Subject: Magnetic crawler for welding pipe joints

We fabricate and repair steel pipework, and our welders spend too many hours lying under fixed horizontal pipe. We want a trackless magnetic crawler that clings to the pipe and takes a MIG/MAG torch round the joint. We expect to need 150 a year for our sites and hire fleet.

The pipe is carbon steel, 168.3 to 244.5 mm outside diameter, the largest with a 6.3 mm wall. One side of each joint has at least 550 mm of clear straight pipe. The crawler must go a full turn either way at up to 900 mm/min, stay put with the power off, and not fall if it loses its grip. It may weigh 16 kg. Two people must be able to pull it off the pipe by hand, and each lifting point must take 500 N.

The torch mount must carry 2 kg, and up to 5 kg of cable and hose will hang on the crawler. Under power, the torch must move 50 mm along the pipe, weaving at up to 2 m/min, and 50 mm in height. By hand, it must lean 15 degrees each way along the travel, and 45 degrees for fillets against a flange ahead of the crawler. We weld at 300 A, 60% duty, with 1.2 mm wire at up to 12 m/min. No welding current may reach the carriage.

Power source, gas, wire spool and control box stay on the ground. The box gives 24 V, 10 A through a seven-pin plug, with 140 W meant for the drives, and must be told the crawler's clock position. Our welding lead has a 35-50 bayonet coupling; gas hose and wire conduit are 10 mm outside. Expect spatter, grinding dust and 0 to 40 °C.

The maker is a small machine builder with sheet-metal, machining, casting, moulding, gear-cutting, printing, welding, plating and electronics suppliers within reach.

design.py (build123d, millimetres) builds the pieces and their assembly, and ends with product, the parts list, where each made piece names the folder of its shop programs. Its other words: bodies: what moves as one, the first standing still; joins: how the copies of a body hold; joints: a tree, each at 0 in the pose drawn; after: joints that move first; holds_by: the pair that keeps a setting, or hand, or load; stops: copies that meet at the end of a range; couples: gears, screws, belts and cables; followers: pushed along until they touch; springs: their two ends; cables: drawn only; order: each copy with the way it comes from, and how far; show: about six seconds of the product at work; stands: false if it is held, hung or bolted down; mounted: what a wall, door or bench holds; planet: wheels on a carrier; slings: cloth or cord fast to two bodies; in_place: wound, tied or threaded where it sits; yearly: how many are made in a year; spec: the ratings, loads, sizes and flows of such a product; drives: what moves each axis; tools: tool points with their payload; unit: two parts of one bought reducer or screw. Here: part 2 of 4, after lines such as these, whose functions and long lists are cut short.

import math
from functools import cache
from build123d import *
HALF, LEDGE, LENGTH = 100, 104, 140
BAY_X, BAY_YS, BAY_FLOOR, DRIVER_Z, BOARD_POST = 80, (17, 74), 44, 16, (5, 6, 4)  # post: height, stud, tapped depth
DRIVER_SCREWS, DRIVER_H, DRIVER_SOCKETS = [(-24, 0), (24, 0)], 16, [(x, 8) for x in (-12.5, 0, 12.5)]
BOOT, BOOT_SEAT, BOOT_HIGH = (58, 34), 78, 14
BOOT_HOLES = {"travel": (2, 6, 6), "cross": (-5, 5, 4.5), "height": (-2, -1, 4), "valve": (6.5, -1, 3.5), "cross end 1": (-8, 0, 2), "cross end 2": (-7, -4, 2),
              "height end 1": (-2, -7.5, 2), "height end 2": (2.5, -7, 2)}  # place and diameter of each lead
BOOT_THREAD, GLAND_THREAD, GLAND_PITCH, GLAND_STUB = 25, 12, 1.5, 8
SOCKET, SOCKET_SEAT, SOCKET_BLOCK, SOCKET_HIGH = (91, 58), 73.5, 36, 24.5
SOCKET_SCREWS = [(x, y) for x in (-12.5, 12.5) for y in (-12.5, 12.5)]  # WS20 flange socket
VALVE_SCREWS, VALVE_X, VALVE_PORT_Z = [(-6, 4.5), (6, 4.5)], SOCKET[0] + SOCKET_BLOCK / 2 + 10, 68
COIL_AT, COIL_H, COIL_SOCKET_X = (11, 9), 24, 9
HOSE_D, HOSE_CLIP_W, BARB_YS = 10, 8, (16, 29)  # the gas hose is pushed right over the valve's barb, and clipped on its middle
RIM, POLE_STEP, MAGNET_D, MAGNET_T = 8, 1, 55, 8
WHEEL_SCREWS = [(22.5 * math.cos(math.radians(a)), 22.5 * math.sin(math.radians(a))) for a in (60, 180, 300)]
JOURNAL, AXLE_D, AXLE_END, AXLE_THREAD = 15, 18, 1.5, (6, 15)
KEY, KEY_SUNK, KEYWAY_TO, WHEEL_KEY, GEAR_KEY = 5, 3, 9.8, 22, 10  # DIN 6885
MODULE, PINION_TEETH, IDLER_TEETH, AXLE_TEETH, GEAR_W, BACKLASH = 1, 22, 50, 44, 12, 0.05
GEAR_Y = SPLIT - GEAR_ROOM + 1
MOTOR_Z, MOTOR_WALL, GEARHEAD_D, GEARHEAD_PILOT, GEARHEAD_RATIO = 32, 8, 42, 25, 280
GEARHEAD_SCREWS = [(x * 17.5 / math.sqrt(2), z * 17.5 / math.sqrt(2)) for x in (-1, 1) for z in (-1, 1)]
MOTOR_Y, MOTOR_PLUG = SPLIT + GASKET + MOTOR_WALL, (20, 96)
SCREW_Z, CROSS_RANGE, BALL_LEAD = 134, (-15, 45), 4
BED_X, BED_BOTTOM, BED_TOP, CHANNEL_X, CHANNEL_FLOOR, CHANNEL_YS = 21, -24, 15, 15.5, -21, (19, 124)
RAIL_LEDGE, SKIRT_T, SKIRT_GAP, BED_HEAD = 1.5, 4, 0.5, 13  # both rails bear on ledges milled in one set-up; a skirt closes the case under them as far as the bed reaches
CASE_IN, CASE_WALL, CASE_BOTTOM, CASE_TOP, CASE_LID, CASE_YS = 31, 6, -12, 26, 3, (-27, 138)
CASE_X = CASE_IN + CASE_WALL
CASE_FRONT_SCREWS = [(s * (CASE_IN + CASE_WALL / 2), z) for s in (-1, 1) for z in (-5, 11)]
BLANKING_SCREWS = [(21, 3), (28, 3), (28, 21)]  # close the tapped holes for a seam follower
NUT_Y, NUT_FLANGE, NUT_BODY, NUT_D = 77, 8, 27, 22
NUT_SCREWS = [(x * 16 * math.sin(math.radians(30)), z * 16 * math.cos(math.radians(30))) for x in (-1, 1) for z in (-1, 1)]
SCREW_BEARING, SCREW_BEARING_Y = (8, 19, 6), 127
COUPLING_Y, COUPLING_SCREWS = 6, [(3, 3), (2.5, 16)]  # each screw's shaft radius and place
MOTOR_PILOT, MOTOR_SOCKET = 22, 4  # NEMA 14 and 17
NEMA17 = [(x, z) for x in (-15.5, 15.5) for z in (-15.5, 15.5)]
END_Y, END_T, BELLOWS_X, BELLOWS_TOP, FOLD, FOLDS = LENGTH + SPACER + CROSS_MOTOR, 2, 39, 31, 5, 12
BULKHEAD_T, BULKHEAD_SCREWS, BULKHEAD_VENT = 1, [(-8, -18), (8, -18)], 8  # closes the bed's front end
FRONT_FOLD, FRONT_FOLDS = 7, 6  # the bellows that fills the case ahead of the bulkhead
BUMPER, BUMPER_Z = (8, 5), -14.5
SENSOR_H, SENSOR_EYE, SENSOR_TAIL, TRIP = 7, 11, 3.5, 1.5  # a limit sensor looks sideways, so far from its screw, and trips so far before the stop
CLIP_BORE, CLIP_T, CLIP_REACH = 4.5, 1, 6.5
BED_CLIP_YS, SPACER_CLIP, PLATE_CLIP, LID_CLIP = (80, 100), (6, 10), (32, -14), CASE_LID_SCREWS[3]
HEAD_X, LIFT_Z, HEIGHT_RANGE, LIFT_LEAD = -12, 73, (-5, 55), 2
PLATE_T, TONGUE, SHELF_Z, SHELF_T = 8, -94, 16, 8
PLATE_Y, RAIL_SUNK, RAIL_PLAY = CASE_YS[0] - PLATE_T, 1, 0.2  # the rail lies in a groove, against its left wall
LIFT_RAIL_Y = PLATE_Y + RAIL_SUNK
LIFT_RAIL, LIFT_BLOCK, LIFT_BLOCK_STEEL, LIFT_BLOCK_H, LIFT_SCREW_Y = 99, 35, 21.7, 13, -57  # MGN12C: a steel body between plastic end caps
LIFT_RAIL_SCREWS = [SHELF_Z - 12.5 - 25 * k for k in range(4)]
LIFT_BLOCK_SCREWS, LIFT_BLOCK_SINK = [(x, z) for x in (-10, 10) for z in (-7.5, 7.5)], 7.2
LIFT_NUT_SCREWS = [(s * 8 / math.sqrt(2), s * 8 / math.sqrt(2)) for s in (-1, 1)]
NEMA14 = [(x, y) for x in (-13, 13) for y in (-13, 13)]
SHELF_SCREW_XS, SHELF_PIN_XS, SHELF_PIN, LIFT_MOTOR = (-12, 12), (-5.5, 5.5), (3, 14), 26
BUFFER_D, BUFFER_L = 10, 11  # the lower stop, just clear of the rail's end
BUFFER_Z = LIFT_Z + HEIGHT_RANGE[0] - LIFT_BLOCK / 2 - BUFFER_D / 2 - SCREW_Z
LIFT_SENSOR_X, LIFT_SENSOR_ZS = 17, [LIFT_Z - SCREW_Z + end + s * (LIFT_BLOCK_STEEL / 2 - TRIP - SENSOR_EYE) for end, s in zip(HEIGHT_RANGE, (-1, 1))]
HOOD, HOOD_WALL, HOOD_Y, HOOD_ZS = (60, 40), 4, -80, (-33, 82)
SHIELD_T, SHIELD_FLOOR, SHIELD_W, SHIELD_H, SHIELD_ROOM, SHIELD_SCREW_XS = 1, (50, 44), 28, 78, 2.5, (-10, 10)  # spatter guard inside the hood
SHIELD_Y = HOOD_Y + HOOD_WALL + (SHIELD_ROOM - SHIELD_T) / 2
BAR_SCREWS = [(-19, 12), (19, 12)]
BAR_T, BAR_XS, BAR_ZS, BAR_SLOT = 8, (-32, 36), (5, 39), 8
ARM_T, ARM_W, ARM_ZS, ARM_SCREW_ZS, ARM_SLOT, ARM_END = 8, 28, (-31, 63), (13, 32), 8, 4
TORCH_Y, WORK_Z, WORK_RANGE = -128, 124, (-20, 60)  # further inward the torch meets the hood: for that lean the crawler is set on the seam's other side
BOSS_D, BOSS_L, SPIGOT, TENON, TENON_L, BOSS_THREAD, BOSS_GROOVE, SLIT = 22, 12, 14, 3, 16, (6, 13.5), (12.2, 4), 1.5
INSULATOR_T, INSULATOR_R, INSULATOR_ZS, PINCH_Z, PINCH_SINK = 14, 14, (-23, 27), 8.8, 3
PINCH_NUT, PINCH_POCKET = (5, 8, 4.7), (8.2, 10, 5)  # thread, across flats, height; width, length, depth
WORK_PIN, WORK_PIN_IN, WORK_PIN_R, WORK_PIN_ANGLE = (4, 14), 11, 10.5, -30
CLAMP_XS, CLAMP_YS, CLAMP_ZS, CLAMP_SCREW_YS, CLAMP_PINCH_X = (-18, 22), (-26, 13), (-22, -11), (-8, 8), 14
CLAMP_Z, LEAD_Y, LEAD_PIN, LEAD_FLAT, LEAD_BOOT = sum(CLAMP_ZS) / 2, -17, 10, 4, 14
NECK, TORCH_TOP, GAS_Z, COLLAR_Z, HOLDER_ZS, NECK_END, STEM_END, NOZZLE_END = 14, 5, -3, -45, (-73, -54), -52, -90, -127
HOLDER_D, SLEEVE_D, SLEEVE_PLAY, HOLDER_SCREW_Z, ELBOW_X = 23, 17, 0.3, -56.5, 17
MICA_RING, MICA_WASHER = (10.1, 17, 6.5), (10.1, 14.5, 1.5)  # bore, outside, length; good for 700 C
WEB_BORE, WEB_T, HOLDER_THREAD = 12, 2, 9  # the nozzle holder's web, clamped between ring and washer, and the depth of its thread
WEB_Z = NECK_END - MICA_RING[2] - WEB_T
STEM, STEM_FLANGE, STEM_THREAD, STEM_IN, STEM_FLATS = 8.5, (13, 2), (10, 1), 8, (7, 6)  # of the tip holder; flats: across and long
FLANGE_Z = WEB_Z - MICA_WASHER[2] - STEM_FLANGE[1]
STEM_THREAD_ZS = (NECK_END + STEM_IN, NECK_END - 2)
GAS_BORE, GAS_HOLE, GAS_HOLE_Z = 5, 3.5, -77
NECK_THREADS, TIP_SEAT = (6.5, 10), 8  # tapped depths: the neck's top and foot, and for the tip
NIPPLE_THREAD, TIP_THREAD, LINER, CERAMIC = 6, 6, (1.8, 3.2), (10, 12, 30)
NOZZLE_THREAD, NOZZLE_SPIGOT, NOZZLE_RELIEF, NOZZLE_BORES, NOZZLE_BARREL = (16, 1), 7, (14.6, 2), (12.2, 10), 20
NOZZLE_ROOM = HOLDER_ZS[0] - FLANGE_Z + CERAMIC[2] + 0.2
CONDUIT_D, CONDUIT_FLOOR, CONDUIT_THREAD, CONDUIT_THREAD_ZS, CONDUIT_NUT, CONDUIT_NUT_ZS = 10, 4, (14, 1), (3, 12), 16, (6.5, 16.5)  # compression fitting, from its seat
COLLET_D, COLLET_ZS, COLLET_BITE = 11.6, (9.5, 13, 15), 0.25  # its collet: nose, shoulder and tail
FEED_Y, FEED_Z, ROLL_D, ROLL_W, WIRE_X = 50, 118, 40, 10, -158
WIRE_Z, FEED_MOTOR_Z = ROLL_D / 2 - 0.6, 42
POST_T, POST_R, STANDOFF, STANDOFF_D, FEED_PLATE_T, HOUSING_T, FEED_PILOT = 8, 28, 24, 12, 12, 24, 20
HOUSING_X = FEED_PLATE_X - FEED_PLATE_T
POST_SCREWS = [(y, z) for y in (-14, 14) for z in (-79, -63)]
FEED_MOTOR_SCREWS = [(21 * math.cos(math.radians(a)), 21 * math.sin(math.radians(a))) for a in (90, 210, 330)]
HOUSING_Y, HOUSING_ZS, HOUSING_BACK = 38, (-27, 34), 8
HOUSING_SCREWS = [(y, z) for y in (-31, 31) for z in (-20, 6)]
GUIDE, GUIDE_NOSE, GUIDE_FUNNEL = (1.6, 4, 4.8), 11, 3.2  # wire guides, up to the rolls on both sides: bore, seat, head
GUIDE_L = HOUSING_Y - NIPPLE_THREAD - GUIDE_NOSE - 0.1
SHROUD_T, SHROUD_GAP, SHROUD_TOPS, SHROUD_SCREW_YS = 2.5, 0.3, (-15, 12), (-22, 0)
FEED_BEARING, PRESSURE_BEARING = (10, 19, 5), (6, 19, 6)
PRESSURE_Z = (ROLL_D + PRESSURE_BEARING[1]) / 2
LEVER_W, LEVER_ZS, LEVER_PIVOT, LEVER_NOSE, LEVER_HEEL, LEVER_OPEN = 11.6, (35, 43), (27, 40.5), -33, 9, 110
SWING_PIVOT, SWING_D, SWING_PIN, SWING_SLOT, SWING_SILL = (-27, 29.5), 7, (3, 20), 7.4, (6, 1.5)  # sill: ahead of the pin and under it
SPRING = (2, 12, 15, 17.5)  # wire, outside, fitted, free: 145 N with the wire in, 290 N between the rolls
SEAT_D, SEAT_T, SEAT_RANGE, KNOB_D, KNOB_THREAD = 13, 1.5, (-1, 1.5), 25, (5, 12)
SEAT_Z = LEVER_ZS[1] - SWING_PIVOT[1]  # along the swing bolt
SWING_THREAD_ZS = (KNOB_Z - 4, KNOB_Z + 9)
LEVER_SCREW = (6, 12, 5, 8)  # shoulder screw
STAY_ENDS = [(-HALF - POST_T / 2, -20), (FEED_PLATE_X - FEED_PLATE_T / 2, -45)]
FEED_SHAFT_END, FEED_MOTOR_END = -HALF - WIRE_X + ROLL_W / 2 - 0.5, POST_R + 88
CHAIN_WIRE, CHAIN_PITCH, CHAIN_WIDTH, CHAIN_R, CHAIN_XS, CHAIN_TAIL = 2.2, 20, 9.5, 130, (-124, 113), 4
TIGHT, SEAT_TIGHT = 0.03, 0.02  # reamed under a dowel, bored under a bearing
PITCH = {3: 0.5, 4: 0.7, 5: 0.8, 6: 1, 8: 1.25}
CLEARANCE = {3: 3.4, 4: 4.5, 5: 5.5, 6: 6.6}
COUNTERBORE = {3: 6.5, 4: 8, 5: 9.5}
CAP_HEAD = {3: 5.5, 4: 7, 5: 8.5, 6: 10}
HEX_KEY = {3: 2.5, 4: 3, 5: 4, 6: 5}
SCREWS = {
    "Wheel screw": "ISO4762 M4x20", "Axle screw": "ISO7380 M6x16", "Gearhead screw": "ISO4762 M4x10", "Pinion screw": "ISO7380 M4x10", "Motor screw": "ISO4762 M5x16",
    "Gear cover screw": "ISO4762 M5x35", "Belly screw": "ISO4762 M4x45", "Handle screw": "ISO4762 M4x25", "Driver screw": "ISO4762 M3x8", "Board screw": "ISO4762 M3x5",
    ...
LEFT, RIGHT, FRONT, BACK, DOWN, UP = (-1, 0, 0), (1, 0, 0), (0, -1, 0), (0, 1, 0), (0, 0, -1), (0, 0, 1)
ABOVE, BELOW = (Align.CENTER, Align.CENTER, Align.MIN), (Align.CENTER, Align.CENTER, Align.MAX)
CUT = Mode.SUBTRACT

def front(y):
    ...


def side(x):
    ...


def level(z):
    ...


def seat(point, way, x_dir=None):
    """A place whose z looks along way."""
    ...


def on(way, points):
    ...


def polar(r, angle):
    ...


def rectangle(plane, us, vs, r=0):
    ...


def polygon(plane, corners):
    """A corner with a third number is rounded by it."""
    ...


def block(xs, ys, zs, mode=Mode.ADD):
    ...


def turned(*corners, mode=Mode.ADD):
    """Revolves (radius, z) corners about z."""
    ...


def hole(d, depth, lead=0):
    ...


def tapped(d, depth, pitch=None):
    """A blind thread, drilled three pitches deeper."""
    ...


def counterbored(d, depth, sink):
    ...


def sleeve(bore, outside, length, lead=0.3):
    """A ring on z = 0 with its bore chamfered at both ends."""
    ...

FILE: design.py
def make_front_plate():
    """Closes the case; its tongue carries the height rail."""
    top, left, right = CASE_TOP + CASE_LID, HEAD_X - 18, HEAD_X + 24
    corners = [(-CASE_X, top), (-CASE_X, BED_BOTTOM), (left, BED_BOTTOM, 4.5), (left, TONGUE, 3), (right, TONGUE, 3), (right, BED_BOTTOM, 4.5), (CASE_X, BED_BOTTOM, 2), (CASE_X, top),
               (HEAD_X + 21, top), (HEAD_X + 21, SHELF_Z, 3.5), (HEAD_X - 21, SHELF_Z, 3.5), (HEAD_X - 21, top)]
    with BuildPart() as plate:
        extrude(polygon(front(0), corners), PLATE_T, BACK)
        with on(FRONT, [(x, 0, z) for x, z in CASE_FRONT_SCREWS]):
            hole(CLEARANCE[3], PLATE_T)
        block((HEAD_X - 6, HEAD_X + 6 + RAIL_PLAY), (0, RAIL_SUNK), (TONGUE, SHELF_Z), CUT)
        with on(FRONT, [(HEAD_X, 0, z) for z in LIFT_RAIL_SCREWS] + [(HEAD_X + LIFT_SENSOR_X, 0, z) for z in LIFT_SENSOR_ZS] + [(x, 0, z) for x, z in (*BLANKING_SCREWS, PLATE_CLIP)]):
            hole(3, PLATE_T)
        with on(FRONT, [(HEAD_X, 0, BUFFER_Z)]):
            hole(4, PLATE_T)
        with on(UP, [(HEAD_X + x, PLATE_T / 2, SHELF_Z) for x in SHELF_SCREW_XS]):
            tapped(4, 10)
        with on(UP, [(HEAD_X + x, PLATE_T / 2, SHELF_Z) for x in SHELF_PIN_XS]):
            hole(SHELF_PIN[0] - TIGHT, SHELF_PIN[1] - SHELF_T + 1.5)
        with on(DOWN, [(HEAD_X + x, PLATE_T / 2, TONGUE) for x in SHIELD_SCREW_XS]):
            tapped(3, 8)
    return plate.part


def make_end_plate():
    with BuildPart() as plate:
        half = [(BED_X, -BED_X, 2), (BELLOWS_X, CASE_BOTTOM, 2), (BELLOWS_X, BELLOWS_TOP, 2)]
        extrude(polygon(front(0), half + [(-c[0], *c[1:]) for c in half[::-1]]), END_T, BACK)
        with on(FRONT, [(x, 0, z) for x, z in NEMA17]):
            hole(CLEARANCE[3], END_T)
    return plate.part


# ---- Height slide
def make_shelf():
    """Origin on the lead screw; the top face is NEMA 14."""
    rear = CASE_YS[0] - LIFT_SCREW_Y
    with BuildPart() as shelf:
        extrude(rectangle(level(0), (-17.5, 17.5), (-17.5, rear), 2), SHELF_T, UP)
        with on(UP, [(0, 0, SHELF_T)]):
            hole(MOTOR_PILOT, 2.5, 0.3)
            hole(10, SHELF_T)
        with on(DOWN, [(x, y, 0) for x, y in NEMA14]):
            counterbored(3, SHELF_T, 3.2)
        with on(UP, [(x, rear - PLATE_T / 2, SHELF_T) for x in SHELF_SCREW_XS]):
            hole(CLEARANCE[4], SHELF_T)
        with on(UP, [(x, rear - PLATE_T / 2, SHELF_T) for x in SHELF_PIN_XS]):
            hole(SHELF_PIN[0] + TIGHT, SHELF_T)
    return shelf.part


def make_nut_block():
    """Origin on the lead screw, at the rail block's middle."""
    rear, face = LIFT_RAIL_Y - LIFT_BLOCK_H - LIFT_SCREW_Y, HOOD_Y + HOOD_WALL - LIFT_SCREW_Y
    bottom, top = -LIFT_BLOCK / 2, SCREW_Z + SHELF_Z - BUMPER[1] - LIFT_Z - HEIGHT_RANGE[1]
    with BuildPart() as part:
        block((-24, 24), (face, rear), (bottom, top))
        block((-SHIELD_W / 2 - 1, SHIELD_W / 2 + 1), (face, face + SHIELD_ROOM), (bottom, top), CUT)  # way for the spatter guard
        with on(DOWN, [(0, 0, bottom)]):
            hole(10.3, LIFT_BLOCK, 0.3)
        with on(DOWN, [(x, y, bottom) for x, y in LIFT_NUT_SCREWS]):
            tapped(3, 6)
        with on(FRONT, [(x, face, z) for x, z in LIFT_BLOCK_SCREWS]):
            counterbored(3, rear - face, LIFT_BLOCK_SINK)
        with on(FRONT, [(x, face, z) for x, z in BAR_SCREWS]):
            tapped(4, 10)
    return part.part


def make_hood():
    """A length of 60 x 40 x 4 channel; y = 0 is its front."""
    width, depth = HOOD
    with BuildPart() as hood:
        block((-width / 2, width / 2), (0, depth), HOOD_ZS)
        block((HOOD_WALL - width / 2, width / 2 - HOOD_WALL), (HOOD_WALL, depth), HOOD_ZS, CUT)
        with on(FRONT, [(x, 0, z) for x, z in BAR_SCREWS]):
            hole(CLEARANCE[4], HOOD_WALL)
    return hood.part


def make_spatter_guard():
    """Origin under the tongue. Its floor and its upright, over which the hood slides, keep the arc from screw, rail and sensors."""
    (width, depth), rear, t = SHIELD_FLOOR, CASE_YS[0], SHIELD_T
    with BuildPart() as guard:
        extrude(polygon(side(-SHIELD_W / 2), [(rear, -t), (rear, 0), (SHIELD_Y + t, 0, t), (SHIELD_Y + t, SHIELD_H), (SHIELD_Y, SHIELD_H), (SHIELD_Y, -t, 2 * t)]), SHIELD_W, RIGHT)
        extrude(rectangle(level(0), (-width / 2, width / 2), (rear - depth, rear), 2), t, DOWN)
        with on(UP, [(x, rear - PLATE_T / 2, 0) for x in SHIELD_SCREW_XS]):
            hole(CLEARANCE[3], t)
    return guard.part


def make_cross_bar():
    with BuildPart() as bar:
        extrude(polygon(front(0), [(BAR_XS[0], BAR_ZS[0]), (BAR_XS[1], BAR_ZS[0], 3), (BAR_XS[1], BAR_ZS[1], 5), (BAR_XS[0], BAR_ZS[1])]), BAR_T, BACK)
        for width, depth in ((CLEARANCE[4], BAR_T), (COUNTERBORE[4], 4.2)):  # slots shift the torch along the seam
            with BuildSketch(front(0)):
                with Locations(*[(x + BAR_SLOT / 4, z) for x, z in BAR_SCREWS]):
                    SlotOverall(BAR_SLOT + width, width)
            extrude(amount=depth, dir=BACK, mode=CUT)
        with on(LEFT, [(BAR_XS[0], BAR_T / 2, z) for z in ARM_SCREW_ZS]):
            tapped(4, 10)
    return bar.part


def make_torch_arm():
    """y = 0 is the hood's front. The boss is set at any height in the slot."""
    middle, (bottom, top) = TORCH_Y - HOOD_Y, ARM_ZS
    ahead, behind = middle - ARM_W / 2, middle + ARM_W / 2
    corners = [(ahead, bottom, 3), (behind, bottom, 3), (behind, BAR_ZS[0], 6.5), (0, BAR_ZS[0]), (0, BAR_ZS[1]), (behind, BAR_ZS[1], 6.5), (behind, top, 3), (ahead, top, 3)]
    with BuildPart() as arm:
        extrude(polygon(side(0), corners), ARM_T, LEFT)
        with BuildSketch(side(0)):
            with Locations((middle, sum(ARM_ZS) / 2)):
                SlotOverall(top - bottom - 2 * ARM_END, ARM_SLOT, rotation=90)
        extrude(amount=ARM_T, dir=LEFT, mode=CUT)
        with on(LEFT, [(-ARM_T, -BAR_T / 2, z) for z in ARM_SCREW_ZS]):
            hole(CLEARANCE[4], ARM_T)
    return arm.part


# ---- Torch
def make_pivot_boss():
    """z runs from the arm to the insulator, y is up. The pinch screw lies in the groove; the notch stops the work angle."""
    r, spigot, groove, end = BOSS_D / 2, SPIGOT / 2 - 0.02, BOSS_L + INSULATOR_T / 2, BOSS_L + INSULATOR_T - 2
    root, half, play = BOSS_GROOVE[0] / 2, BOSS_GROOVE[1] / 2, 0.2
    shift = math.degrees(play / WORK_PIN_R)
    with BuildPart() as boss:
        turned((0, -TENON), (r, -TENON), (r, BOSS_L), (spigot, BOSS_L), (spigot, groove - half), (root, groove - half), (root, groove + half), (spigot, groove + half),
               (spigot, end - 0.5), (spigot - 0.5, end), (0, end))
        with BuildSketch(level(-TENON)):
            Circle(r)
            SlotOverall(TENON_L, ARM_SLOT - 0.1, rotation=90, mode=CUT)
        extrude(amount=TENON, mode=CUT)
        with BuildSketch():
            SlotArc(Edge.make_circle(WORK_PIN_R, start_angle=WORK_PIN_ANGLE - WORK_RANGE[1] + shift, end_angle=WORK_PIN_ANGLE - WORK_RANGE[0] - shift), WORK_PIN[0] + 2 * play)
        extrude(amount=BOSS_L, mode=CUT)
        with on(DOWN, [(0, 0, -TENON)]):
            tapped(*BOSS_THREAD)
    return boss.part


def make_insulator():
    """A slit clamp on the boss, which keeps the welding current off the carriage."""
    width, length, depth = PINCH_POCKET
    with BuildPart() as part:
        extrude(polygon(side(0), [(-INSULATOR_R, INSULATOR_ZS[0], 1), (INSULATOR_R, INSULATOR_ZS[0], 1), (INSULATOR_R, INSULATOR_ZS[1], 10), (-INSULATOR_R, INSULATOR_ZS[1], 10)]), INSULATOR_T, RIGHT)
        with on(LEFT, [(0, 0, 0)]):
            hole(SPIGOT, INSULATOR_T, 0.5)
        with on(LEFT, [(0, *polar(WORK_PIN_R, WORK_PIN_ANGLE))]):  # the stop pin is bonded in
            hole(WORK_PIN[0] + 0.1, WORK_PIN_IN)
        with on(LEFT, [(0, y, CLAMP_Z) for y in CLAMP_SCREW_YS]):
            counterbored(4, INSULATOR_T, 6)
        with on(FRONT, [(INSULATOR_T / 2, -INSULATOR_R, PINCH_Z)]):
            counterbored(5, 2 * INSULATOR_R, PINCH_SINK)
        with BuildSketch(front(INSULATOR_R)):  # keeps the pinch screw's nut from turning
            with Locations((INSULATOR_T / 2, PINCH_Z)):
                RectangleRounded(width, length, 2.2)
        extrude(amount=depth, dir=FRONT, mode=CUT)
        block((0, INSULATOR_T), (-SLIT / 2, SLIT / 2), (0, INSULATOR_ZS[1]), CUT)
    return part.part


def make_torch_clamp():
    """Holds the torch and leads the welding current into it."""
    with BuildPart() as clamp:
        extrude(rectangle(level(CLAMP_ZS[0]), CLAMP_XS, CLAMP_YS, 2), CLAMP_ZS[1] - CLAMP_ZS[0], UP)
        with on(UP, [(0, 0, CLAMP_ZS[1])]):
            hole(NECK, CLAMP_ZS[1] - CLAMP_ZS[0], 0.3)
        with on(UP, [(0, LEAD_Y, CLAMP_ZS[1])]):
            hole(LEAD_PIN, CLAMP_ZS[1] - CLAMP_ZS[0], 0.3)
        with on(RIGHT, [(CLAMP_XS[1], LEAD_Y, CLAMP_Z)]):  # the set screw bears on the flat of the lead's pin
            hole(6, CLAMP_XS[1])
        with on(LEFT, [(CLAMP_XS[0], y, CLAMP_Z) for y in CLAMP_SCREW_YS]):
            tapped(4, 9)
        with on(BACK, [(CLAMP_PINCH_X, CLAMP_YS[1], CLAMP_Z)]):
            counterbored(4, CLAMP_YS[1], 4.5)
            tapped(4, CLAMP_YS[1] + 9)
        block((0, CLAMP_XS[1]), (-SLIT / 2, SLIT / 2), CLAMP_ZS, CUT)
    return clamp.part


def make_torch_neck():
    """The wire goes down its liner and the gas round it. It takes the tip's heat up to the clamp and the welding lead."""
    r, bore = NECK / 2 - 0.02, GAS_BORE / 2
    with BuildPart() as neck:
        turned((bore, NECK_END), (r - 0.2, NECK_END), (r, NECK_END + 0.2), (r, TORCH_TOP - 0.5), (r - 0.5, TORCH_TOP), (bore, TORCH_TOP))
        with on(UP, [(0, 0, TORCH_TOP)]):
            hole(6, NECK_THREADS[0])
        with on(DOWN, [(0, 0, NECK_END)]):
            tapped(STEM_THREAD[0], NECK_THREADS[1], STEM_THREAD[1])
        with on(RIGHT, [(NECK / 2, 0, GAS_Z)]):
            tapped(5, NECK / 2)
    return neck.part


def make_tip_holder():
    """Screws into the neck, and its flange clamps the nozzle holder between the mica ring and washer. The gas leaves by the holes in its spanner flats."""
    bore, stem, flange, crest, top = GAS_BORE / 2, STEM / 2, STEM_FLANGE[0] / 2, STEM_THREAD[0] / 2, STEM_THREAD_ZS[0]
    shoulder, (across, length) = FLANGE_Z + STEM_FLANGE[1], STEM_FLATS
    with BuildPart() as holder:
        turned((bore, STEM_END), (stem - 0.3, STEM_END), (stem, STEM_END + 0.3), (stem, FLANGE_Z), (flange, FLANGE_Z), (flange, shoulder), (crest, shoulder),
               (crest, top - 0.7), (crest - 0.7, top), (bore, top))
        with on(DOWN, [(0, 0, STEM_END)]):
            hole(6, TIP_SEAT)
        for s in (-1, 1):
            block((s * across / 2, s * STEM), (-STEM, STEM), (GAS_HOLE_Z - length / 2, GAS_HOLE_Z + length / 2), CUT)
        with on(RIGHT, [(stem, 0, GAS_HOLE_Z)]):
            hole(GAS_HOLE, STEM)
    return holder.part


def make_torch_sleeve():
    """Covers the live neck, and carries nothing. The mica ring keeps it off the hot nozzle holder."""
    r, bore, top = SLEEVE_D / 2, NECK / 2, CLAMP_ZS[0] - SLEEVE_PLAY
    with BuildPart() as part:
        turned((bore, NECK_END), (r + 1, NECK_END), (r + 1, COLLAR_Z - 1), (r, COLLAR_Z), (r, top), (bore + 0.3, top), (bore, top - 0.3))
    return part.part


def make_nozzle_holder():
    """Touches the torch only through mica. The nozzle screws in from below; the set screw, on the mica ring, keeps the holder from turning with it."""
    r, (d, pitch), (bottom, top) = HOLDER_D / 2, NOZZLE_THREAD, HOLDER_ZS
    with BuildPart() as holder:
        turned((WEB_BORE / 2, bottom), (r - 1.5, bottom), (r, bottom + 3), (r, top - 0.5), (r - 0.5, top), (WEB_BORE / 2, top))
        with on(UP, [(0, 0, top)]):
            hole(MICA_RING[1] + 0.1, top - WEB_Z - WEB_T)
        with on(DOWN, [(0, 0, bottom)]):
            hole(d, HOLDER_THREAD)
            hole(d - pitch, WEB_Z - bottom)
        with on(RIGHT, [(r, 0, HOLDER_SCREW_Z)]):
            hole(3, r)
    return holder.part


def make_nozzle():
    """A ceramic tube lines its wide bore, from the tip holder's flange to past the tip's seat, so that spatter can't bridge the gap."""
    top, end, relief = HOLDER_ZS[0], HOLDER_ZS[0] + NOZZLE_SPIGOT, HOLDER_ZS[0] + NOZZLE_RELIEF[1]
    wide, narrow, root, crest = (d / 2 for d in (*NOZZLE_BORES, NOZZLE_RELIEF[0], NOZZLE_THREAD[0]))
    with BuildPart() as nozzle:
        turned((narrow, NOZZLE_END), (6, NOZZLE_END), (6, top - 32), (8.5, top - NOZZLE_BARREL), (8.5, top), (root, top), (root, relief), (crest, relief), (crest, end - 0.7), (root, end),
               (wide, end), (wide, top - NOZZLE_ROOM), (narrow, top - NOZZLE_ROOM - 0.6 * (wide - narrow)))
    return nozzle.part


# ---- Wire feeder
def make_feeder_post():
    with BuildPart() as post:
        extrude(polygon(side(0), [(-22, -86, 3), (22, -86, 3), (22, -50, 12), (POST_R, -40, 12), (POST_R, POST_R + 3, 26), (-POST_R, POST_R + 3, 26), (-POST_R, -40, 12), (-22, -50, 12)]), POST_T, LEFT)
        with on(RIGHT, [(0, 0, 0)]):
            hole(FEED_PILOT, POST_T, 0.5)
        with on(RIGHT, [(0, y, z) for y, z in POST_SCREWS + FEED_MOTOR_SCREWS]):
            hole(CLEARANCE[5], POST_T)
        with on(BACK, [(-POST_T / 2, POST_R, STAY_ENDS[0][1])]):
            tapped(3, 7.5)
    return post.part


def make_standoff():
    with BuildPart() as standoff:
        sleeve(CLEARANCE[5], STANDOFF_D, STANDOFF)
    return standoff.part


def make_feed_plate():
    """Insulates the feed head, which the wire makes live. Its tail takes the stay."""
    bottom = HOUSING_ZS[0]
    corners = [(-42, bottom, 4), (14, bottom, 4.5), (14, -50, 4), (POST_R, -50), (POST_R, bottom, 4.5), (42, bottom, 4), (42, 38, 8), (-42, 38, 8)]
    with BuildPart() as plate:
        extrude(polygon(side(0), corners), FEED_PLATE_T, LEFT)
        with on(LEFT, [(-FEED_PLATE_T, 0, 0)]):
            hole(15, FEED_PLATE_T)
        with on(LEFT, [(-FEED_PLATE_T, y, z) for y, z in FEED_MOTOR_SCREWS]):
            counterbored(5, FEED_PLATE_T, 7.5)
        with on(LEFT, [(-FEED_PLATE_T, y, z) for y, z in HOUSING_SCREWS]):
            hole(4, FEED_PLATE_T)
        with on(BACK, [(-FEED_PLATE_T / 2, POST_R, STAY_ENDS[1][1])]):
            tapped(3, 7.5)
        with on(DOWN, [(-FEED_PLATE_T / 2, y, bottom) for y in SHROUD_SCREW_YS]):
            tapped(3, 8.5)
    return plate.part


def make_shroud():
    """Covers the live feed head toward the handle and the chain; x = 0 is the feed plate's outer face."""
    inside, wall, bottom, (lip, top) = HOUSING_Y + SHROUD_GAP, -HOUSING_T - SHROUD_GAP, HOUSING_ZS[0], SHROUD_TOPS
    out, under = inside + SHROUD_T, bottom - SHROUD_T
    with BuildPart() as shroud:
        extrude(polygon(side(-SHROUD_GAP), [(-out, under, 4 + SHROUD_T), (out, under, 4 + SHROUD_T), (out, top, 4), (-out, top, 4)]), HOUSING_T + SHROUD_T, LEFT)
        extrude(rectangle(side(0), (-inside, inside), (bottom, top + 10), 4), -wall, LEFT, mode=CUT)
        block((wall, 0), (-out, out), (lip, top), CUT)
        extrude(rectangle(level(under), (-10, FEED_PLATE_T), (SHROUD_SCREW_YS[0] - 7, SHROUD_SCREW_YS[1] + 7), 3), SHROUD_T, UP)
        with on(RIGHT, [(wall, 0, 0)]):  # round the roll knob
            hole(50, SHROUD_T)
        with on(UP, [(FEED_PLATE_T / 2, y, bottom) for y in SHROUD_SCREW_YS]):
            hole(CLEARANCE[3], SHROUD_T)
    return shroud.part


def make_stay():
    length = math.dist(*STAY_ENDS)
    with BuildPart() as stay:
        with BuildSketch():
            with Locations((length / 2, 0)):
                SlotOverall(length + 7, 7.5)
            with Locations((0, 0), (length, 0)):
                Circle(CLEARANCE[3] / 2, mode=CUT)
        extrude(amount=2)
    return stay.part


def make_feed_housing():
    wire, top, (y, z) = WIRE_X - HOUSING_X, HOUSING_ZS[1], SWING_PIVOT
    slot = (wire - SWING_SLOT / 2, wire + SWING_SLOT / 2)
    with BuildPart() as housing:
        extrude(rectangle(side(0), (-HOUSING_Y, HOUSING_Y), HOUSING_ZS, 4), HOUSING_T, LEFT)
        extrude(polygon(side(0), [(14, top - 6), (HOUSING_Y, top - 6), (HOUSING_Y, top + 13, 6), (19, top + 13, 6), (19, top, 4.5), (14, top)]), HOUSING_BACK, LEFT)  # ear for the lever
        with BuildSketch(side(-HOUSING_BACK)):
            Circle(ROLL_D / 2 + 3)
            Rectangle(28, top + 1, align=(Align.CENTER, Align.MIN))
        extrude(amount=HOUSING_T, dir=LEFT, mode=CUT)
        with on(RIGHT, [(0, 0, 0)]):
            hole(FEED_BEARING[1] - SEAT_TIGHT, FEED_BEARING[2], 0.3)
            hole(16, HOUSING_BACK)
        with on(RIGHT, [(0, *LEVER_PIVOT)]):
            hole(LEVER_SCREW[2], HOUSING_BACK)
        with on(LEFT, [(-HOUSING_T, y, z) for y, z in HOUSING_SCREWS]):
            counterbored(4, HOUSING_T, 8)
        for s in (-1, 1):
            with on((0, s, 0), [(wire, s * HOUSING_Y, WIRE_Z)]):
                tapped(6, NIPPLE_THREAD + 1)
                hole(GUIDE[1], HOUSING_Y)
        for ahead, under in ((SWING_SILL[0], 4.5), (HOUSING_Y, SWING_SILL[1])):  # the swing bolt's slot, and the sill that it falls on
            extrude(rectangle(level(z - under), slot, (y - ahead, y + 5), 3.2), top, UP, mode=CUT)
        with on(RIGHT, [(0, y, z)]):
            hole(SWING_PIN[0] - TIGHT, HOUSING_T)
    return housing.part


def make_wire_guide():
    """A wear part with a funnel at each end. It slides into the housing, and the conduit fitting keeps it there by its head."""
    bore, r, head, mouth = GUIDE[0] / 2, (GUIDE[1] - 0.05) / 2, GUIDE[2] / 2, GUIDE_FUNNEL / 2
    neck = HOUSING_Y - GUIDE_NOSE - (NIPPLE_THREAD + 1 + 3 * PITCH[6])
    deep = (mouth - bore) / math.tan(math.radians(30))
    with BuildPart() as guide:
        turned((mouth, 0), (r - 0.2, 0), (r, 0.5), (r, neck), (head, neck), (head, GUIDE_L), (mouth, GUIDE_L), (bore, GUIDE_L - deep), (bore, deep))
    return guide.part


def make_lever():
    """Carries the pressure roll in its slot; x = 0 is the wire's plane. Its fork takes the swing bolt; thrown open, it stands past centre on its heel."""
    (bottom, top), (y, z) = LEVER_ZS, LEVER_PIVOT
    back, up = polar(LEVER_HEEL, LEVER_OPEN - math.degrees(math.asin((z - HOUSING_ZS[1]) / LEVER_HEEL)))
    hub = z - bottom
    corners = [(LEVER_NOSE, bottom, 2), (-12, bottom, 4.5), (-8, PRESSURE_Z - 7, 5), (8, PRESSURE_Z - 7, 5), (12, bottom, 4.5), (y + hub, bottom, hub), (y + hub, z + 1), (y + back, z + up),
               (y - 12, top, 8), (LEVER_NOSE, top, 2)]
    with BuildPart() as lever:
        extrude(polygon(side(-LEVER_W / 2), corners), LEVER_W, RIGHT)
        extrude(rectangle(level(top), (-3.5, 3.5), (-13, 13), 3.2), top, DOWN, mode=CUT)
        extrude(rectangle(level(top), (-SWING_SLOT / 2, SWING_SLOT / 2), (LEVER_NOSE - 10, SWING_PIVOT[0] + SWING_D / 2), 3.2), top, DOWN, mode=CUT)
        with on(LEFT, [(-LEVER_W / 2, 0, PRESSURE_Z)]):
            hole(PRESSURE_BEARING[0] - TIGHT, LEVER_W, 0.3)
        with on(LEFT, [(-LEVER_W / 2, y, z)]):
            hole(LEVER_SCREW[0], LEVER_W, 0.3)
    return lever.part


def make_swing_bolt():
    """Origin on its pin. Its shoulder keeps the spring loaded while it is swung off the lever."""
    r, stem, shoulder, top = SWING_D / 2, KNOB_THREAD[0] / 2, SEAT_Z + SEAT_RANGE[0], SWING_THREAD_ZS[1]
    with BuildPart() as bolt:
        turned((0, -r), (r - 1, -r), (r, 1 - r), (r, shoulder), (stem, shoulder), (stem, top - 0.5), (stem - 0.5, top), (0, top))
        with on(RIGHT, [(r, 0, 0)]):
            hole(SWING_PIN[0] + 0.1, SWING_D)
    return bolt.part


def make_spring_seat():
    """Rides over the lever's nose and snaps down on its fork; its sleeve meets the knob before the spring is overloaded."""
    wire, outside, fitted, _ = SPRING
    bore, r, guide, top = KNOB_THREAD[0] / 2 + 0.1, SEAT_D / 2, outside / 2 - wire - 0.2, SEAT_T + fitted - SEAT_RANGE[1]
    with BuildPart() as part:
        turned((bore, 0), (r - 0.5, 0), (r, 0.5), (r, SEAT_T), (guide, SEAT_T), (guide, top - 0.3), (guide - 0.3, top), (bore, top))
    return part.part


def make_roll_spacer():
    with BuildPart() as spacer:
        sleeve(FEED_BEARING[0] + 0.1, 12.8, HOUSING_X - FEED_BEARING[2] - WIRE_X - ROLL_W / 2, 0.2)
    return spacer.part


def make_roll_knob():
    """Holds the feed roll on its shaft and shields it; an M6 stud is bonded into it."""
    with BuildPart() as knob:
        turned((0, 0), (9, 0), (9, 7), (24, 7), (24, 11, 3), (12, 22, 10), (0, 23))
        extrude(polygon(front(-4), [(10, 9), (32, 14, 3), (33, 33, 3), (22, 33, 3), (2, 20)]), 8, BACK)  # thumb wing
        with on(DOWN, [(0, 0, 0)]):
            hole(6, 15)
    return knob.part


def make_tension_spring():
    wire, outside, fitted, _ = SPRING
    with BuildPart() as spring:
        Cylinder(outside / 2, fitted, align=ABOVE)
        Cylinder(outside / 2 - wire, fitted, align=ABOVE, mode=CUT)
    return spring.part


# ---- Standard parts and bought units
def hexagon(plane, across):
    with BuildSketch(plane) as sketch:
        RegularPolygon(across / 2, 6, major_radius=False)
    return sketch.sketch

@cache
def make_standard_screw(designation):
    kind, size = designation.split()
    d, length = map(int, size[1:].split("x"))
    shank = [(0, -length), (0.38 * d, -length), (d / 2, 0.12 * d - length)]
    head, top, key = {"ISO4762": ([(d / 2, 0), (CAP_HEAD[d] / 2, 0), (CAP_HEAD[d] / 2, 0.9 * d), (0.45 * CAP_HEAD[d], d)], d, HEX_KEY[d]),
                      "ISO7380": ([(d / 2, 0), (min(0.95 * d, 5.25), 0), (min(0.95 * d, 5.25), 0.08 * d), (0.75 * d, 0.36 * d), (0.42 * d, 0.55 * d)], 0.55 * d, 2 * d / 3),
                      "ISO4026": ([(d / 2, 0)], 0, d / 2)}[kind]
    with BuildPart() as part:
        turned(*shank, *head, (0, top))
        extrude(hexagon(level(top), key), 0.45 * d, DOWN, mode=CUT)
    return part.part


def screws(name, place, way, points):
    return [place * seat(p, way) * make_standard_screw(SCREWS[name]) for p in points]


@cache
def make_ring(bore, outside, length):
    with BuildPart() as ring:
        Cylinder(outside / 2, length, align=ABOVE)
        Cylinder(bore / 2, length, align=ABOVE, mode=CUT)
    return ring.part


def make_inner_ring(bore, outside, width):
    return make_ring(bore, bore + 0.32 * (outside - bore), width)


def make_outer_ring(bore, outside, width):
    """With its balls and seals."""
    with BuildPart() as ring:
        a, b, c = bore / 2 + 0.16 * (outside - bore) + 0.05, outside / 2 - 0.16 * (outside - bore), outside / 2
        turned((a, 0.3), (b, 0.3), (b, 0), (c, 0), (c, width), (b, width), (b, width - 0.3), (a, width - 0.3))
    return ring.part


@cache
def make_pin(d, length):
    with BuildPart() as pin:
        turned((0, 0), (0.4 * d, 0), (d / 2, 0.1 * d), (d / 2, length - 0.1 * d), (0.4 * d, length), (0, length))
    return pin.part


@cache
def make_key(length):
    """DIN 6885 A, lying in its axle."""
    with BuildPart() as key:
        with BuildSketch(side(JOURNAL / 2 - KEY_SUNK)):
            SlotOverall(length, KEY, rotation=90)
        extrude(amount=KEY)
    return key.part


def make_shoulder_screw(shoulder, length, thread, thread_length):
    """z = 0 is the end of the shoulder."""
    r, head = shoulder / 2 - 0.02, 0.8125 * shoulder
    with BuildPart() as part:
        turned((0, -thread_length), (thread / 2 - 0.5, -thread_length), (thread / 2, 0.5 - thread_length), (thread / 2, 0), (r, 0), (r, length), (head, length), (head, length + 5), (head - 0.5, length + 5.5), (0, length + 5.5))
        extrude(hexagon(level(length + 5.5), shoulder / 2), 3, DOWN, mode=CUT)
    return part.part


def make_nut(d, across, height):
    with BuildPart() as nut:
        extrude(hexagon(level(0), across), height, UP)
        Cylinder(d / 2, height, align=ABOVE, mode=CUT)
    return nut.part


def make_star_knob(d, thread, depth):
    """DIN 6336, standing on z = 0."""
    with BuildPart() as knob:
        Cylinder(0.24 * d, 0.3 * d, align=ABOVE)
        with BuildSketch(level(0.3 * d)) as star:
            Circle(d / 2)
            with PolarLocations(0.56 * d, 7):
                Circle(0.15 * d, mode=CUT)
            fillet(star.vertices().filter_by(lambda v: math.hypot(v.X, v.Y) > 0.49 * d and abs(v.Y) > 0.01), 0.03 * d)
        extrude(amount=0.3 * d)
        Cylinder(thread / 2, depth, align=ABOVE, mode=CUT)
    return knob.part


def make_magnet():
    with BuildPart() as magnet:
        Cylinder(MAGNET_D / 2 - 0.1, MAGNET_T, align=ABOVE)
        with on(DOWN, [(0, 0, 0)]):
            hole(22, MAGNET_T)
        with on(DOWN, [(x, y, 0) for x, y in WHEEL_SCREWS]):
            hole(CLEARANCE[4], MAGNET_T)
    return magnet.part


def motor_can(size, zs):
    with BuildSketch(level(zs[0])) as can:
        Rectangle(size, size)
        chamfer(can.vertices(), size / 12)
    extrude(can.sketch, zs[1] - zs[0], UP)


def lead_socket(width, depth):
    """For a keyed plug, on the face z = 0."""
    Box(width, depth, MOTOR_SOCKET, align=ABOVE)
    with Locations((0, 0, 1)):
        Box(width - 2, depth - 2, MOTOR_SOCKET, align=ABOVE, mode=CUT)
        with Locations((0, depth / 2 - 0.5)):
            Box(width / 4, 1, MOTOR_SOCKET, align=ABOVE, mode=CUT)


def make_travel_motor():
    """Gearhead, motor, brake and encoder, from the mounting face back."""
    with BuildPart() as motor:
        turned((0, -2), (GEARHEAD_PILOT / 2 - 0.02, -2), (GEARHEAD_PILOT / 2 - 0.02, 0), (GEARHEAD_D / 2, 0), (GEARHEAD_D / 2, 50), (19, 50), (19, 66), (0, 66))
        motor_can(42, (62, 88))
        motor_can(2 * MOTOR_PLUG[0], (88, 104))
        with on(BACK, [(0, *MOTOR_PLUG)]):
            lead_socket(20, 11)
        with on(DOWN, [(0, 0, -2)]):
            hole(12.1, 14)
        with on(DOWN, [(x, y, 0) for x, y in GEARHEAD_SCREWS]):
            hole(4, 8)
    return motor.part


def make_travel_shaft():
    seat_z = GEAR_Y + GEAR_W - MOTOR_Y
    end = seat_z - GEAR_W + 0.3
    with BuildPart() as shaft:
        turned((0, end), (4.7, end), (4.99, end + 0.3), (4.99, seat_z), (6, seat_z), (6, 11.9), (0, 11.9))
        block((4, 6.2), (-1.49, 1.49), (end + 1, seat_z - 1))
        with on(DOWN, [(0, 0, end)]):
            hole(4, 11)
    return shaft.part


def make_driver():
    with BuildPart() as driver:
        block((-28, 28), (-19, 19), (0, 2.5))
        extrude(rectangle(level(2.5), (-20, 20), (-19, 19), 2), DRIVER_H - 2.5, UP)
        with on(UP, [(x, y, DRIVER_H) for x, y in DRIVER_SOCKETS]):
            lead_socket(12, 7)
        with on(UP, [(x, y, 2.5) for x, y in DRIVER_SCREWS]):
            hole(CLEARANCE[3], 2.5)
    return driver.part


def make_stepper(size, length, holes, hole_d, hole_depth, shaft):
    """Mounting face on z = 0, pilot below it; the keyed socket for its lead looks toward y."""
    with BuildPart() as motor:
        for narrower, zs in ((0, (0, 7)), (0.6, (7, length - 12)), (0, (length - 12, length))):  # the stack between its end bells
            motor_can(size - narrower, zs)
        with on(BACK, [(0, size / 2, length - 7.5)]):
            lead_socket(16, 9)
        Cylinder(MOTOR_PILOT / 2 - 0.02, 2, align=BELOW)
        with on(DOWN, [(0, 0, -2)]):
            hole(shaft + 0.1, length - 2)
        with on(DOWN, [(x, y, 0) for x, y in holes]):
            hole(hole_d, hole_depth)
    return motor.part


def make_rail(width, height, length, holes, sink):
    """Along y, on z = 0, with a ball groove in each flank."""
    with BuildPart() as rail:
        block((-width / 2, width / 2), (-length / 2, length / 2), (0, height))
        for s in (-1, 1):
            block(sorted((s * width / 2, s * (width / 2 - 0.8))), (-length / 2, length / 2), (height - 2.6, height - 1), CUT)
        with on(UP, [(0, y, height) for y in holes]):
            hole(3.5, height)
            hole(6, sink)
    return rail.part


def make_rail_block(rail_width, rail_height, width, height, length, holes, depth):
    with BuildPart() as part:
        block((-width / 2, width / 2), (-length / 2, length / 2), (rail_height - 4.5, height))
        block((-rail_width / 2 - 0.05, rail_width / 2 + 0.05), (-length / 2, length / 2), (0, rail_height + 0.05), CUT)
        for s in (-1, 1):
            block(sorted((s * (rail_width / 2 + 0.05), s * (rail_width / 2 - 0.75))), (-length / 2, length / 2), (rail_height - 2.55, rail_height - 1.05))
        with on(UP, [(x, y, height) for x, y in holes]):
            hole(3, depth)
    return part.part


def make_ball_screw():
    """z is the bed's y: 12 x 4 thread, bearing seat, M8 x 1, coupling seat."""
    with BuildPart() as spindle:
        turned((0, CHANNEL_YS[0]), (6, CHANNEL_YS[0]), (6, CHANNEL_YS[1]), (5.5, CHANNEL_YS[1]), (5.5, SCREW_BEARING_Y), (4, SCREW_BEARING_Y), (4, LENGTH + 5), (3, LENGTH + 5), (3, LENGTH + 15), (0, LENGTH + 15))
    return spindle.part


def make_ball_nut():
    with BuildPart() as nut:
        Cylinder(20, NUT_FLANGE, align=BELOW)
        block((-14.5, 14.5), (-20, 20), (-NUT_FLANGE, 0), Mode.INTERSECT)
        Cylinder(NUT_D / 2 - 0.02, NUT_BODY, align=ABOVE)
        with on(DOWN, [(0, 0, -NUT_FLANGE)]):
            hole(12.1, NUT_FLANGE + NUT_BODY)
        with on(DOWN, [(x, y, -NUT_FLANGE) for x, y in NUT_SCREWS]):
            hole(CLEARANCE[4], NUT_FLANGE)
    return nut.part


def make_coupling():
    with BuildPart() as coupling:
        turned((3, 0), (9.5, 0), (9.5, 6), (8, 6), (8, 13), (9.5, 13), (9.5, 19), (2.5, 19), (2.5, 9.5), (3, 9.5))
        with on(RIGHT, [(9.5, 0, z) for _, z in COUPLING_SCREWS]):
            hole(3, 9.5)
    return coupling.part


def make_height_nut():
    with BuildPart() as nut:  # Tr8 x 2
        turned((4.05, -3.5), (11, -3.5), (11, 0), (5.1, 0), (5.1, 11.5), (4.05, 11.5))
        with on(UP, [(x, y, 0) for x, y in LIFT_NUT_SCREWS]):
            hole(CLEARANCE[3], 3.5)
    return nut.part


def make_sensor():
    """Origin under its screw; the sensing end is toward -y, and its lead leaves at the other."""
    with BuildPart() as sensor:
        block((-2.7, 4.3), (-SENSOR_EYE - SENSOR_TAIL, SENSOR_TAIL), (0, SENSOR_H))
        with on(UP, [(0, 0, SENSOR_H)]):
            hole(3.2, SENSOR_H)
    return sensor.part


def make_clip():
    """A P-clip; origin under its screw, the loop toward y."""
    with BuildPart() as clip:
        block((-3.5, 3.5), (-2.7, CLIP_REACH), (0, CLIP_T))
        with on(RIGHT, [(3.5, CLIP_REACH, CLIP_BORE / 2 + CLIP_T)]):
            Cylinder(CLIP_BORE / 2 + CLIP_T, 7, align=BELOW)
            hole(CLIP_BORE, 7)
        with on(UP, [(0, 0, CLIP_T)]):
            hole(3.2, CLIP_T)
    return clip.part


def make_board_post():
    height, stud, depth = BOARD_POST
    with BuildPart() as post:
        extrude(hexagon(level(0), 5.5), height, UP)
        Cylinder(1.5, stud, align=BELOW)
        with on(UP, [(0, 0, height)]):
            hole(3, depth)
    return post.part


def make_vent():
    with BuildPart() as vent:
        turned((1, -6), (2.5, -6), (2.5, 0), (3.2, 0), (3.2, 1.5), (2.7, 2), (0, 2), (0, 0), (1, 0))
        extrude(hexagon(level(2), 3), 1.5, DOWN, mode=CUT)
    return vent.part


def make_bumper():
    with BuildPart() as bumper:
        turned((0, 0), (BUMPER[0] / 2, 0), (BUMPER[0] / 2 - 0.5, -BUMPER[1]), (0, -BUMPER[1]))
    return bumper.part


def make_buffer():
    """A steel pin, seated on its collar; the rail block meets its urethane sleeve from the side."""
    with BuildPart() as buffer:
        Cylinder(BUFFER_D / 2, BUFFER_L, align=ABOVE)
        Cylinder(2, 7, align=BELOW)
        extrude(hexagon(level(BUFFER_L), HEX_KEY[4]), 3, DOWN, mode=CUT)
    return buffer.part


def make_bellows():
    """Pleated on three sides, with a frame at each end; y runs along the slide."""
    length, frame, cloth = END_Y - CASE_YS[1], 1, 1
    with BuildPart() as bellows:
        for inset, bottom, mode in ((0, CASE_BOTTOM, Mode.ADD), (cloth, CASE_BOTTOM - 1, CUT)):
            sections = []
            for k in range(2 * FOLDS + 1):
                fold = inset + FOLD * (k % 2)
                sections.append(rectangle(front(frame + k * (length - 2 * frame) / (2 * FOLDS)), (fold - BELLOWS_X, BELLOWS_X - fold), (bottom, BELLOWS_TOP - fold)))
            loft(sections, ruled=True, mode=mode)
        for ys in ((0, frame), (length - frame, length)):
            block((-BELLOWS_X, BELLOWS_X), ys, (CASE_BOTTOM, BELLOWS_TOP))
            block((-CASE_IN, CASE_IN), ys, (CASE_BOTTOM, CASE_TOP - 1), CUT)
    return bellows.part


def make_front_bellows():
    """Pleated all round, from its closed end on the front plate back to its frame on the bulkhead."""
    length, frame, cloth = -BULKHEAD_T - CASE_YS[0], 1, 1
    half, bottom, top = CASE_IN - SKIRT_GAP, CASE_BOTTOM, CASE_TOP - SKIRT_GAP
    section = lambda y, inset: rectangle(front(y), (inset - half, half - inset), (bottom + inset, top - inset))
    with BuildPart() as bellows:
        for inset, mode in ((0, Mode.ADD), (cloth, CUT)):
            loft([section(frame + k * (length - 2 * frame) / (2 * FRONT_FOLDS), inset + FRONT_FOLD * (k % 2)) for k in range(2 * FRONT_FOLDS + 1)], ruled=True, mode=mode)
        for y in (0, length - frame):
            extrude(section(y, 0), frame, BACK)
        extrude(section(length, FRONT_FOLD), frame, FRONT, mode=CUT)
    return bellows.part


def make_socket():
    with BuildPart() as socket:
        extrude(rectangle(level(0), (-16, 16), (-16, 16), 3), 2.5, UP)
        turned((0, -9), (9.5, -9), (9.5, 0), (11, 0), (11, 8), (12, 8), (12, 16), (9.5, 16), (9.5, 7), (0, 7))
        with Locations((0, 0, 7)):
            with PolarLocations(5, 6):
                Cylinder(0.75, 7, align=ABOVE)
            Cylinder(0.75, 7, align=ABOVE)
        block((-1, 1), (8.5, 10), (7, 16))  # key
        with on(UP, [(x, y, 2.5) for x, y in SOCKET_SCREWS]):
            hole(CLEARANCE[3], 2.5)
    return socket.part


def make_cable_boot():
    """A split gland: the plugs pass its hole, and its insert then closes round each lead and grips it."""
    r = BOOT_THREAD / 2
    with BuildPart() as boot:
        turned((0, -GLAND_STUB), (r, -GLAND_STUB), (r, 0), (r + 2, 0), (r + 2, 6), (17, 6), (17, 7.5), (r - 0.5, 10), (r - 1, BOOT_HIGH), (0, BOOT_HIGH))
        for x, y, d in BOOT_HOLES.values():
            with on(UP, [(x, y, BOOT_HIGH)]):
                hole(d, BOOT_HIGH + GLAND_STUB)
    return boot.part


def make_gland():
    with BuildPart() as gland:
        turned((2.6, -GLAND_STUB), (6, -GLAND_STUB), (6, 5.5), (8.35, 5.5), (8.35, 16), (6, 22), (2.6, 22))
        extrude(hexagon(level(0), 15), 3.5, UP)
        with on(UP, [(0, 0, 22)]):
            hole(5.2, 30)
    return gland.part


def make_gas_valve():
    """x = 0 is its mounting face, z = 0 the socket block's foot. A hose barb at each end."""
    port = VALVE_PORT_Z - SOCKET_SEAT
    with BuildPart() as valve:
        block((0, 20), (-11, 11), (port - 6, COIL_AT[1]))
        for s in (-1, 1):
            with on((0, s, 0), [(10, 0, port)]):
                Cylinder(5.5, BARB_YS[0], align=ABOVE)
                Cylinder(3.5, BARB_YS[1], align=ABOVE)
        with on(FRONT, [(10, -BARB_YS[1], port)]):
            hole(4, 2 * BARB_YS[1])
        with Locations((COIL_AT[0], 0, COIL_AT[1])):
            Cylinder(4, 29, align=ABOVE)
        with on(RIGHT, [(20, y, z) for y, z in VALVE_SCREWS]):
            hole(CLEARANCE[3], 20)
    return valve.part


def make_valve_coil():
    with BuildPart() as coil:
        extrude(rectangle(level(0), (-10, 13), (-12, 12), 3), COIL_H, UP)
        Cylinder(4, COIL_H, align=ABOVE, mode=CUT)
        with Locations(seat((COIL_SOCKET_X, 0, COIL_H), UP, BACK)):
            lead_socket(11, 7)
    return coil.part


def make_conduit_fitting():
    """M6, with a socket for the wire conduit and a cone for its collet; the wire enters by a cone at either end."""
    socket, crest, (start, end) = CONDUIT_D / 2 + 0.05, CONDUIT_THREAD[0] / 2, CONDUIT_THREAD_ZS
    with BuildPart() as fitting:
        extrude(hexagon(level(0), CONDUIT_THREAD[0] + 1), start, UP)
        turned((0, -NIPPLE_THREAD), (3, -NIPPLE_THREAD), (3, start), (crest, start), (crest, end - 0.5), (crest - 0.5, end), (0, end))
        turned((0, -NIPPLE_THREAD), (1.8, -NIPPLE_THREAD), (1, 1.5 - NIPPLE_THREAD), (1, CONDUIT_FLOOR - 2.5), (2.5, CONDUIT_FLOOR), (socket, CONDUIT_FLOOR), (socket, COLLET_ZS[0]),
               (COLLET_D / 2, end), (0, end), mode=CUT)
    return fitting.part


def make_conduit_collet():
    """Slit. The nut drives it into the fitting's cone, and its three teeth bite into the conduit, which the wire pulls at with up to 175 N."""
    r, (nose, shoulder, tail) = CONDUIT_D / 2, COLLET_ZS
    teeth = [p for z in (tail - 1, tail - 2.2, tail - 3.4) for p in ((r, z + 0.8), (r - COLLET_BITE, z), (r, z))]
    with BuildPart() as collet:
        turned((r, nose), (r + 0.05, nose), (COLLET_D / 2, CONDUIT_THREAD_ZS[1]), (COLLET_D / 2, shoulder), (r + 0.3, tail), (r, tail), *teeth)
        block((0, COLLET_D), (-0.4, 0.4), (nose, tail), CUT)
    return collet.part


def make_conduit_nut():
    (bottom, top), (_, shoulder, tail) = CONDUIT_NUT_ZS, COLLET_ZS
    mouth, bore, flat = CONDUIT_D / 2 + 0.3, CONDUIT_THREAD[0] / 2, CONDUIT_NUT / 2
    with BuildPart() as nut:
        extrude(hexagon(level(bottom), CONDUIT_NUT), top - bottom, UP)
        turned((bore, bottom), (flat - 0.2, bottom), (flat + 1.5, bottom + 1), (flat + 1.5, top - 2), (flat - 1.5, top), (mouth, top), (mouth, tail), (COLLET_D / 2, shoulder), (bore, shoulder), mode=Mode.INTERSECT)
    return nut.part


def make_hose_clip():
    """A band with its screw, which draws the gas hose tight on the valve's barb; z runs along the hose."""
    r, width = HOSE_D / 2, HOSE_CLIP_W
    with BuildPart() as clip:
        Cylinder(r + 0.7, width)
        block((-3.5, 3.5), (r, r + 5.5), (-width / 2 + 1, width / 2 - 1))
        with on(LEFT, [(-8, r + 3, 0)]):
            Cylinder(1.5, 12, align=BELOW)
        extrude(hexagon(side(3.5).shift_origin((3.5, r + 3, 0)), 6), 2.5, RIGHT)
        Cylinder(r, width, mode=CUT)
    return clip.part


def make_gas_elbow():
    """M5 into the neck, along x, tightened by its hexagon; the elbow swivels on it, and the white PTFE tube leaves upward. It runs as hot as the neck, so it is all metal."""
    with BuildPart() as elbow:
        with on(RIGHT, [(NECK / 2 - 3.5, 0, 0)]):
            Cylinder(2.5, 4, align=ABOVE)
        extrude(hexagon(side(NECK / 2), 10), 4.5, RIGHT)
        block((NECK / 2 + 4.5, ELBOW_X + 4.5), (-4.5, 4.5), (-4.5, 4.5))
        with Locations((ELBOW_X, 0, 4.5)):
            Cylinder(4.4, 7, align=ABOVE)
        with on(UP, [(ELBOW_X, 0, 11.5)]):
            hole(3, 13)
        with on(LEFT, [(NECK / 2 - 3.5, 0, 0)]):
            hole(2.5, ELBOW_X - 3.5)
    return elbow.part


def make_lead_nipple():
    """The welding lead's crimped pin, with a flat for the set screw, and its boot."""
    r, length = LEAD_PIN / 2 - 0.02, CLAMP_ZS[1] - CLAMP_ZS[0]
    with BuildPart() as nipple:
        turned((0, -length), (r - 0.5, -length), (r, 0.5 - length), (r, 0), (7.3, 0), (7.3, LEAD_BOOT), (0, LEAD_BOOT))
        block((LEAD_FLAT, r), (-r, r), (2 - length, -2), CUT)
    return nipple.part


def make_contact_tip():
    with BuildPart() as tip:
        turned((0.7, TIP_THREAD - 1.5), (1.5, TIP_THREAD), (3, TIP_THREAD), (3, 0), (3.5, 0), (3.5, -3), (3, -4), (3, -30), (2, -35), (0.7, -35))
    return tip.part


def make_hose_joiner():
    """A barbed reducer with a clip on each end."""
    with BuildPart() as joiner:
        turned((1.5, -14), (4.5, -14), (4.5, -8), (3.5, -8), (3.5, -3), (6, -3), (6, 3), (5.2, 3), (5.2, 6), (6.2, 6), (6.2, 12), (1.5, 12))
        for z, r in ((-11, 4.5), (9, 6.2)):
            with on(FRONT, [(r + 1, 4, z)]):
                Cylinder(2, 8, align=ABOVE)
    return joiner.part


def make_welding_plug():
    """A 35-50 bayonet coupling in its ribbed rubber grip; the lead enters at z = 0."""
    ribs = [p for k in range(4) for p in ((9.5 + k, 6 * k), (10.2 + k, 6 * k + 4.5), (9.3 + k, 6 * k + 5.2))]
    with BuildPart() as plug:
        turned((0, 25), (7, 25), (7, 0), *ribs, (13.6, 24), (16, 63), (17, 64), (17, 69), (13, 69), (13, 60), (6.5, 60), (6.5, 40), (0, 40))
        for k in range(8):
            with Locations(Rot(0, 0, 45 * k) * Pos(15.2, 0, 44) * Rot(0, 3.5, 0)):
                Box(2.4, 2.5, 32, mode=CUT)
    return plug.part


def make_feed_motor():
    """Worm gearmotor; z is its output axis, toward the roll, and the motor lies along x, with its encoder and socket at the far end."""
    with BuildPart() as motor:
        turned((0, -28), (22, -28), (27, -23), (27, 0), (FEED_PILOT / 2 - 0.02, 0), (FEED_PILOT / 2 - 0.02, 5), (0, 5))
        with on(LEFT, [(24, FEED_MOTOR_Z, -14)]):
            Cylinder(15, 50, align=ABOVE)
        with on(LEFT, [(-POST_R - 2, FEED_MOTOR_Z, -13)]):
            Cylinder(19, 70, align=ABOVE)
        block((-POST_R - 2, 14), (15, FEED_MOTOR_Z + 8), (-25, -3))
        with on(LEFT, [(-POST_R - 72, FEED_MOTOR_Z, -13)]):
            Cylinder(17, FEED_MOTOR_END - POST_R - 72, align=ABOVE)
        with on(LEFT, [(-FEED_MOTOR_END, FEED_MOTOR_Z, -13)]):
            lead_socket(16, 10)
        with on(RIGHT, [(24, FEED_MOTOR_Z, -14)]):  # the worm's end cap, its thrust screw and its four screws
            Cylinder(13.5, 2, align=ABOVE)
            Cylinder(5, 5, align=ABOVE)
            with PolarLocations(10, 4, 45):
                Cylinder(2.2, 4, align=ABOVE)
        with on(BACK, [(16, FEED_MOTOR_Z + 12, -14)]):  # grease plug
            Cylinder(3, 6, align=ABOVE)
            with Locations((0, 0, 6)):
                Cylinder(4.5, 3, align=ABOVE)
        with on(DOWN, [(0, 0, -28)]):  # the wheel's cover and its screws
            Cylinder(9, 2, align=ABOVE)
            with PolarLocations(17, 4, 45):
                Cylinder(2.7, 2, align=ABOVE)
        with on(UP, [(0, 0, 5)]):
            hole(12.1, 27)
        with on(UP, [(x, y, 0) for x, y in FEED_MOTOR_SCREWS]):
            hole(5, 10)
    return motor.part


def make_feed_shaft():
    step, roll, end = -HALF - HOUSING_X, -HALF - WIRE_X, FEED_SHAFT_END
    with BuildPart() as shaft:
        turned((0, -21.9), (6, -21.9), (6, step), (5, step), (5, end - 0.3), (4.7, end), (0, end))
        block((4, 5), (-5, 5), (roll - ROLL_W / 2, end), CUT)  # flat that drives the roll
        with on(UP, [(0, 0, end)]):
            hole(6, 12)
    return shaft.part


def make_feed_roll():
    with BuildPart() as roll:  # V groove for 1.2 mm wire
        r, w = ROLL_D / 2, ROLL_W / 2
        turned((5.02, -w), (r, -w), (r, -0.9), (r - 1.7, 0), (r, 0.9), (r, w), (5.02, w))
        block((4.03, 6), (-3.2, 3.2), (-w, w))
    return roll.part


def make_stud():
    with BuildPart() as stud:
        Cylinder(3, 25, align=BELOW)
    return stud.part


def chain_link(pitch, width):
    with BuildPart() as link:
        with BuildSketch(mode=Mode.PRIVATE) as loop:
            SlotOverall(pitch + CHAIN_WIRE - 0.5, width - CHAIN_WIRE)
        path = loop.sketch.wire()
        with BuildSketch(Plane(path @ 0, z_dir=path % 0)):
            Circle(CHAIN_WIRE / 2)
        sweep(path=path)
    return link.part
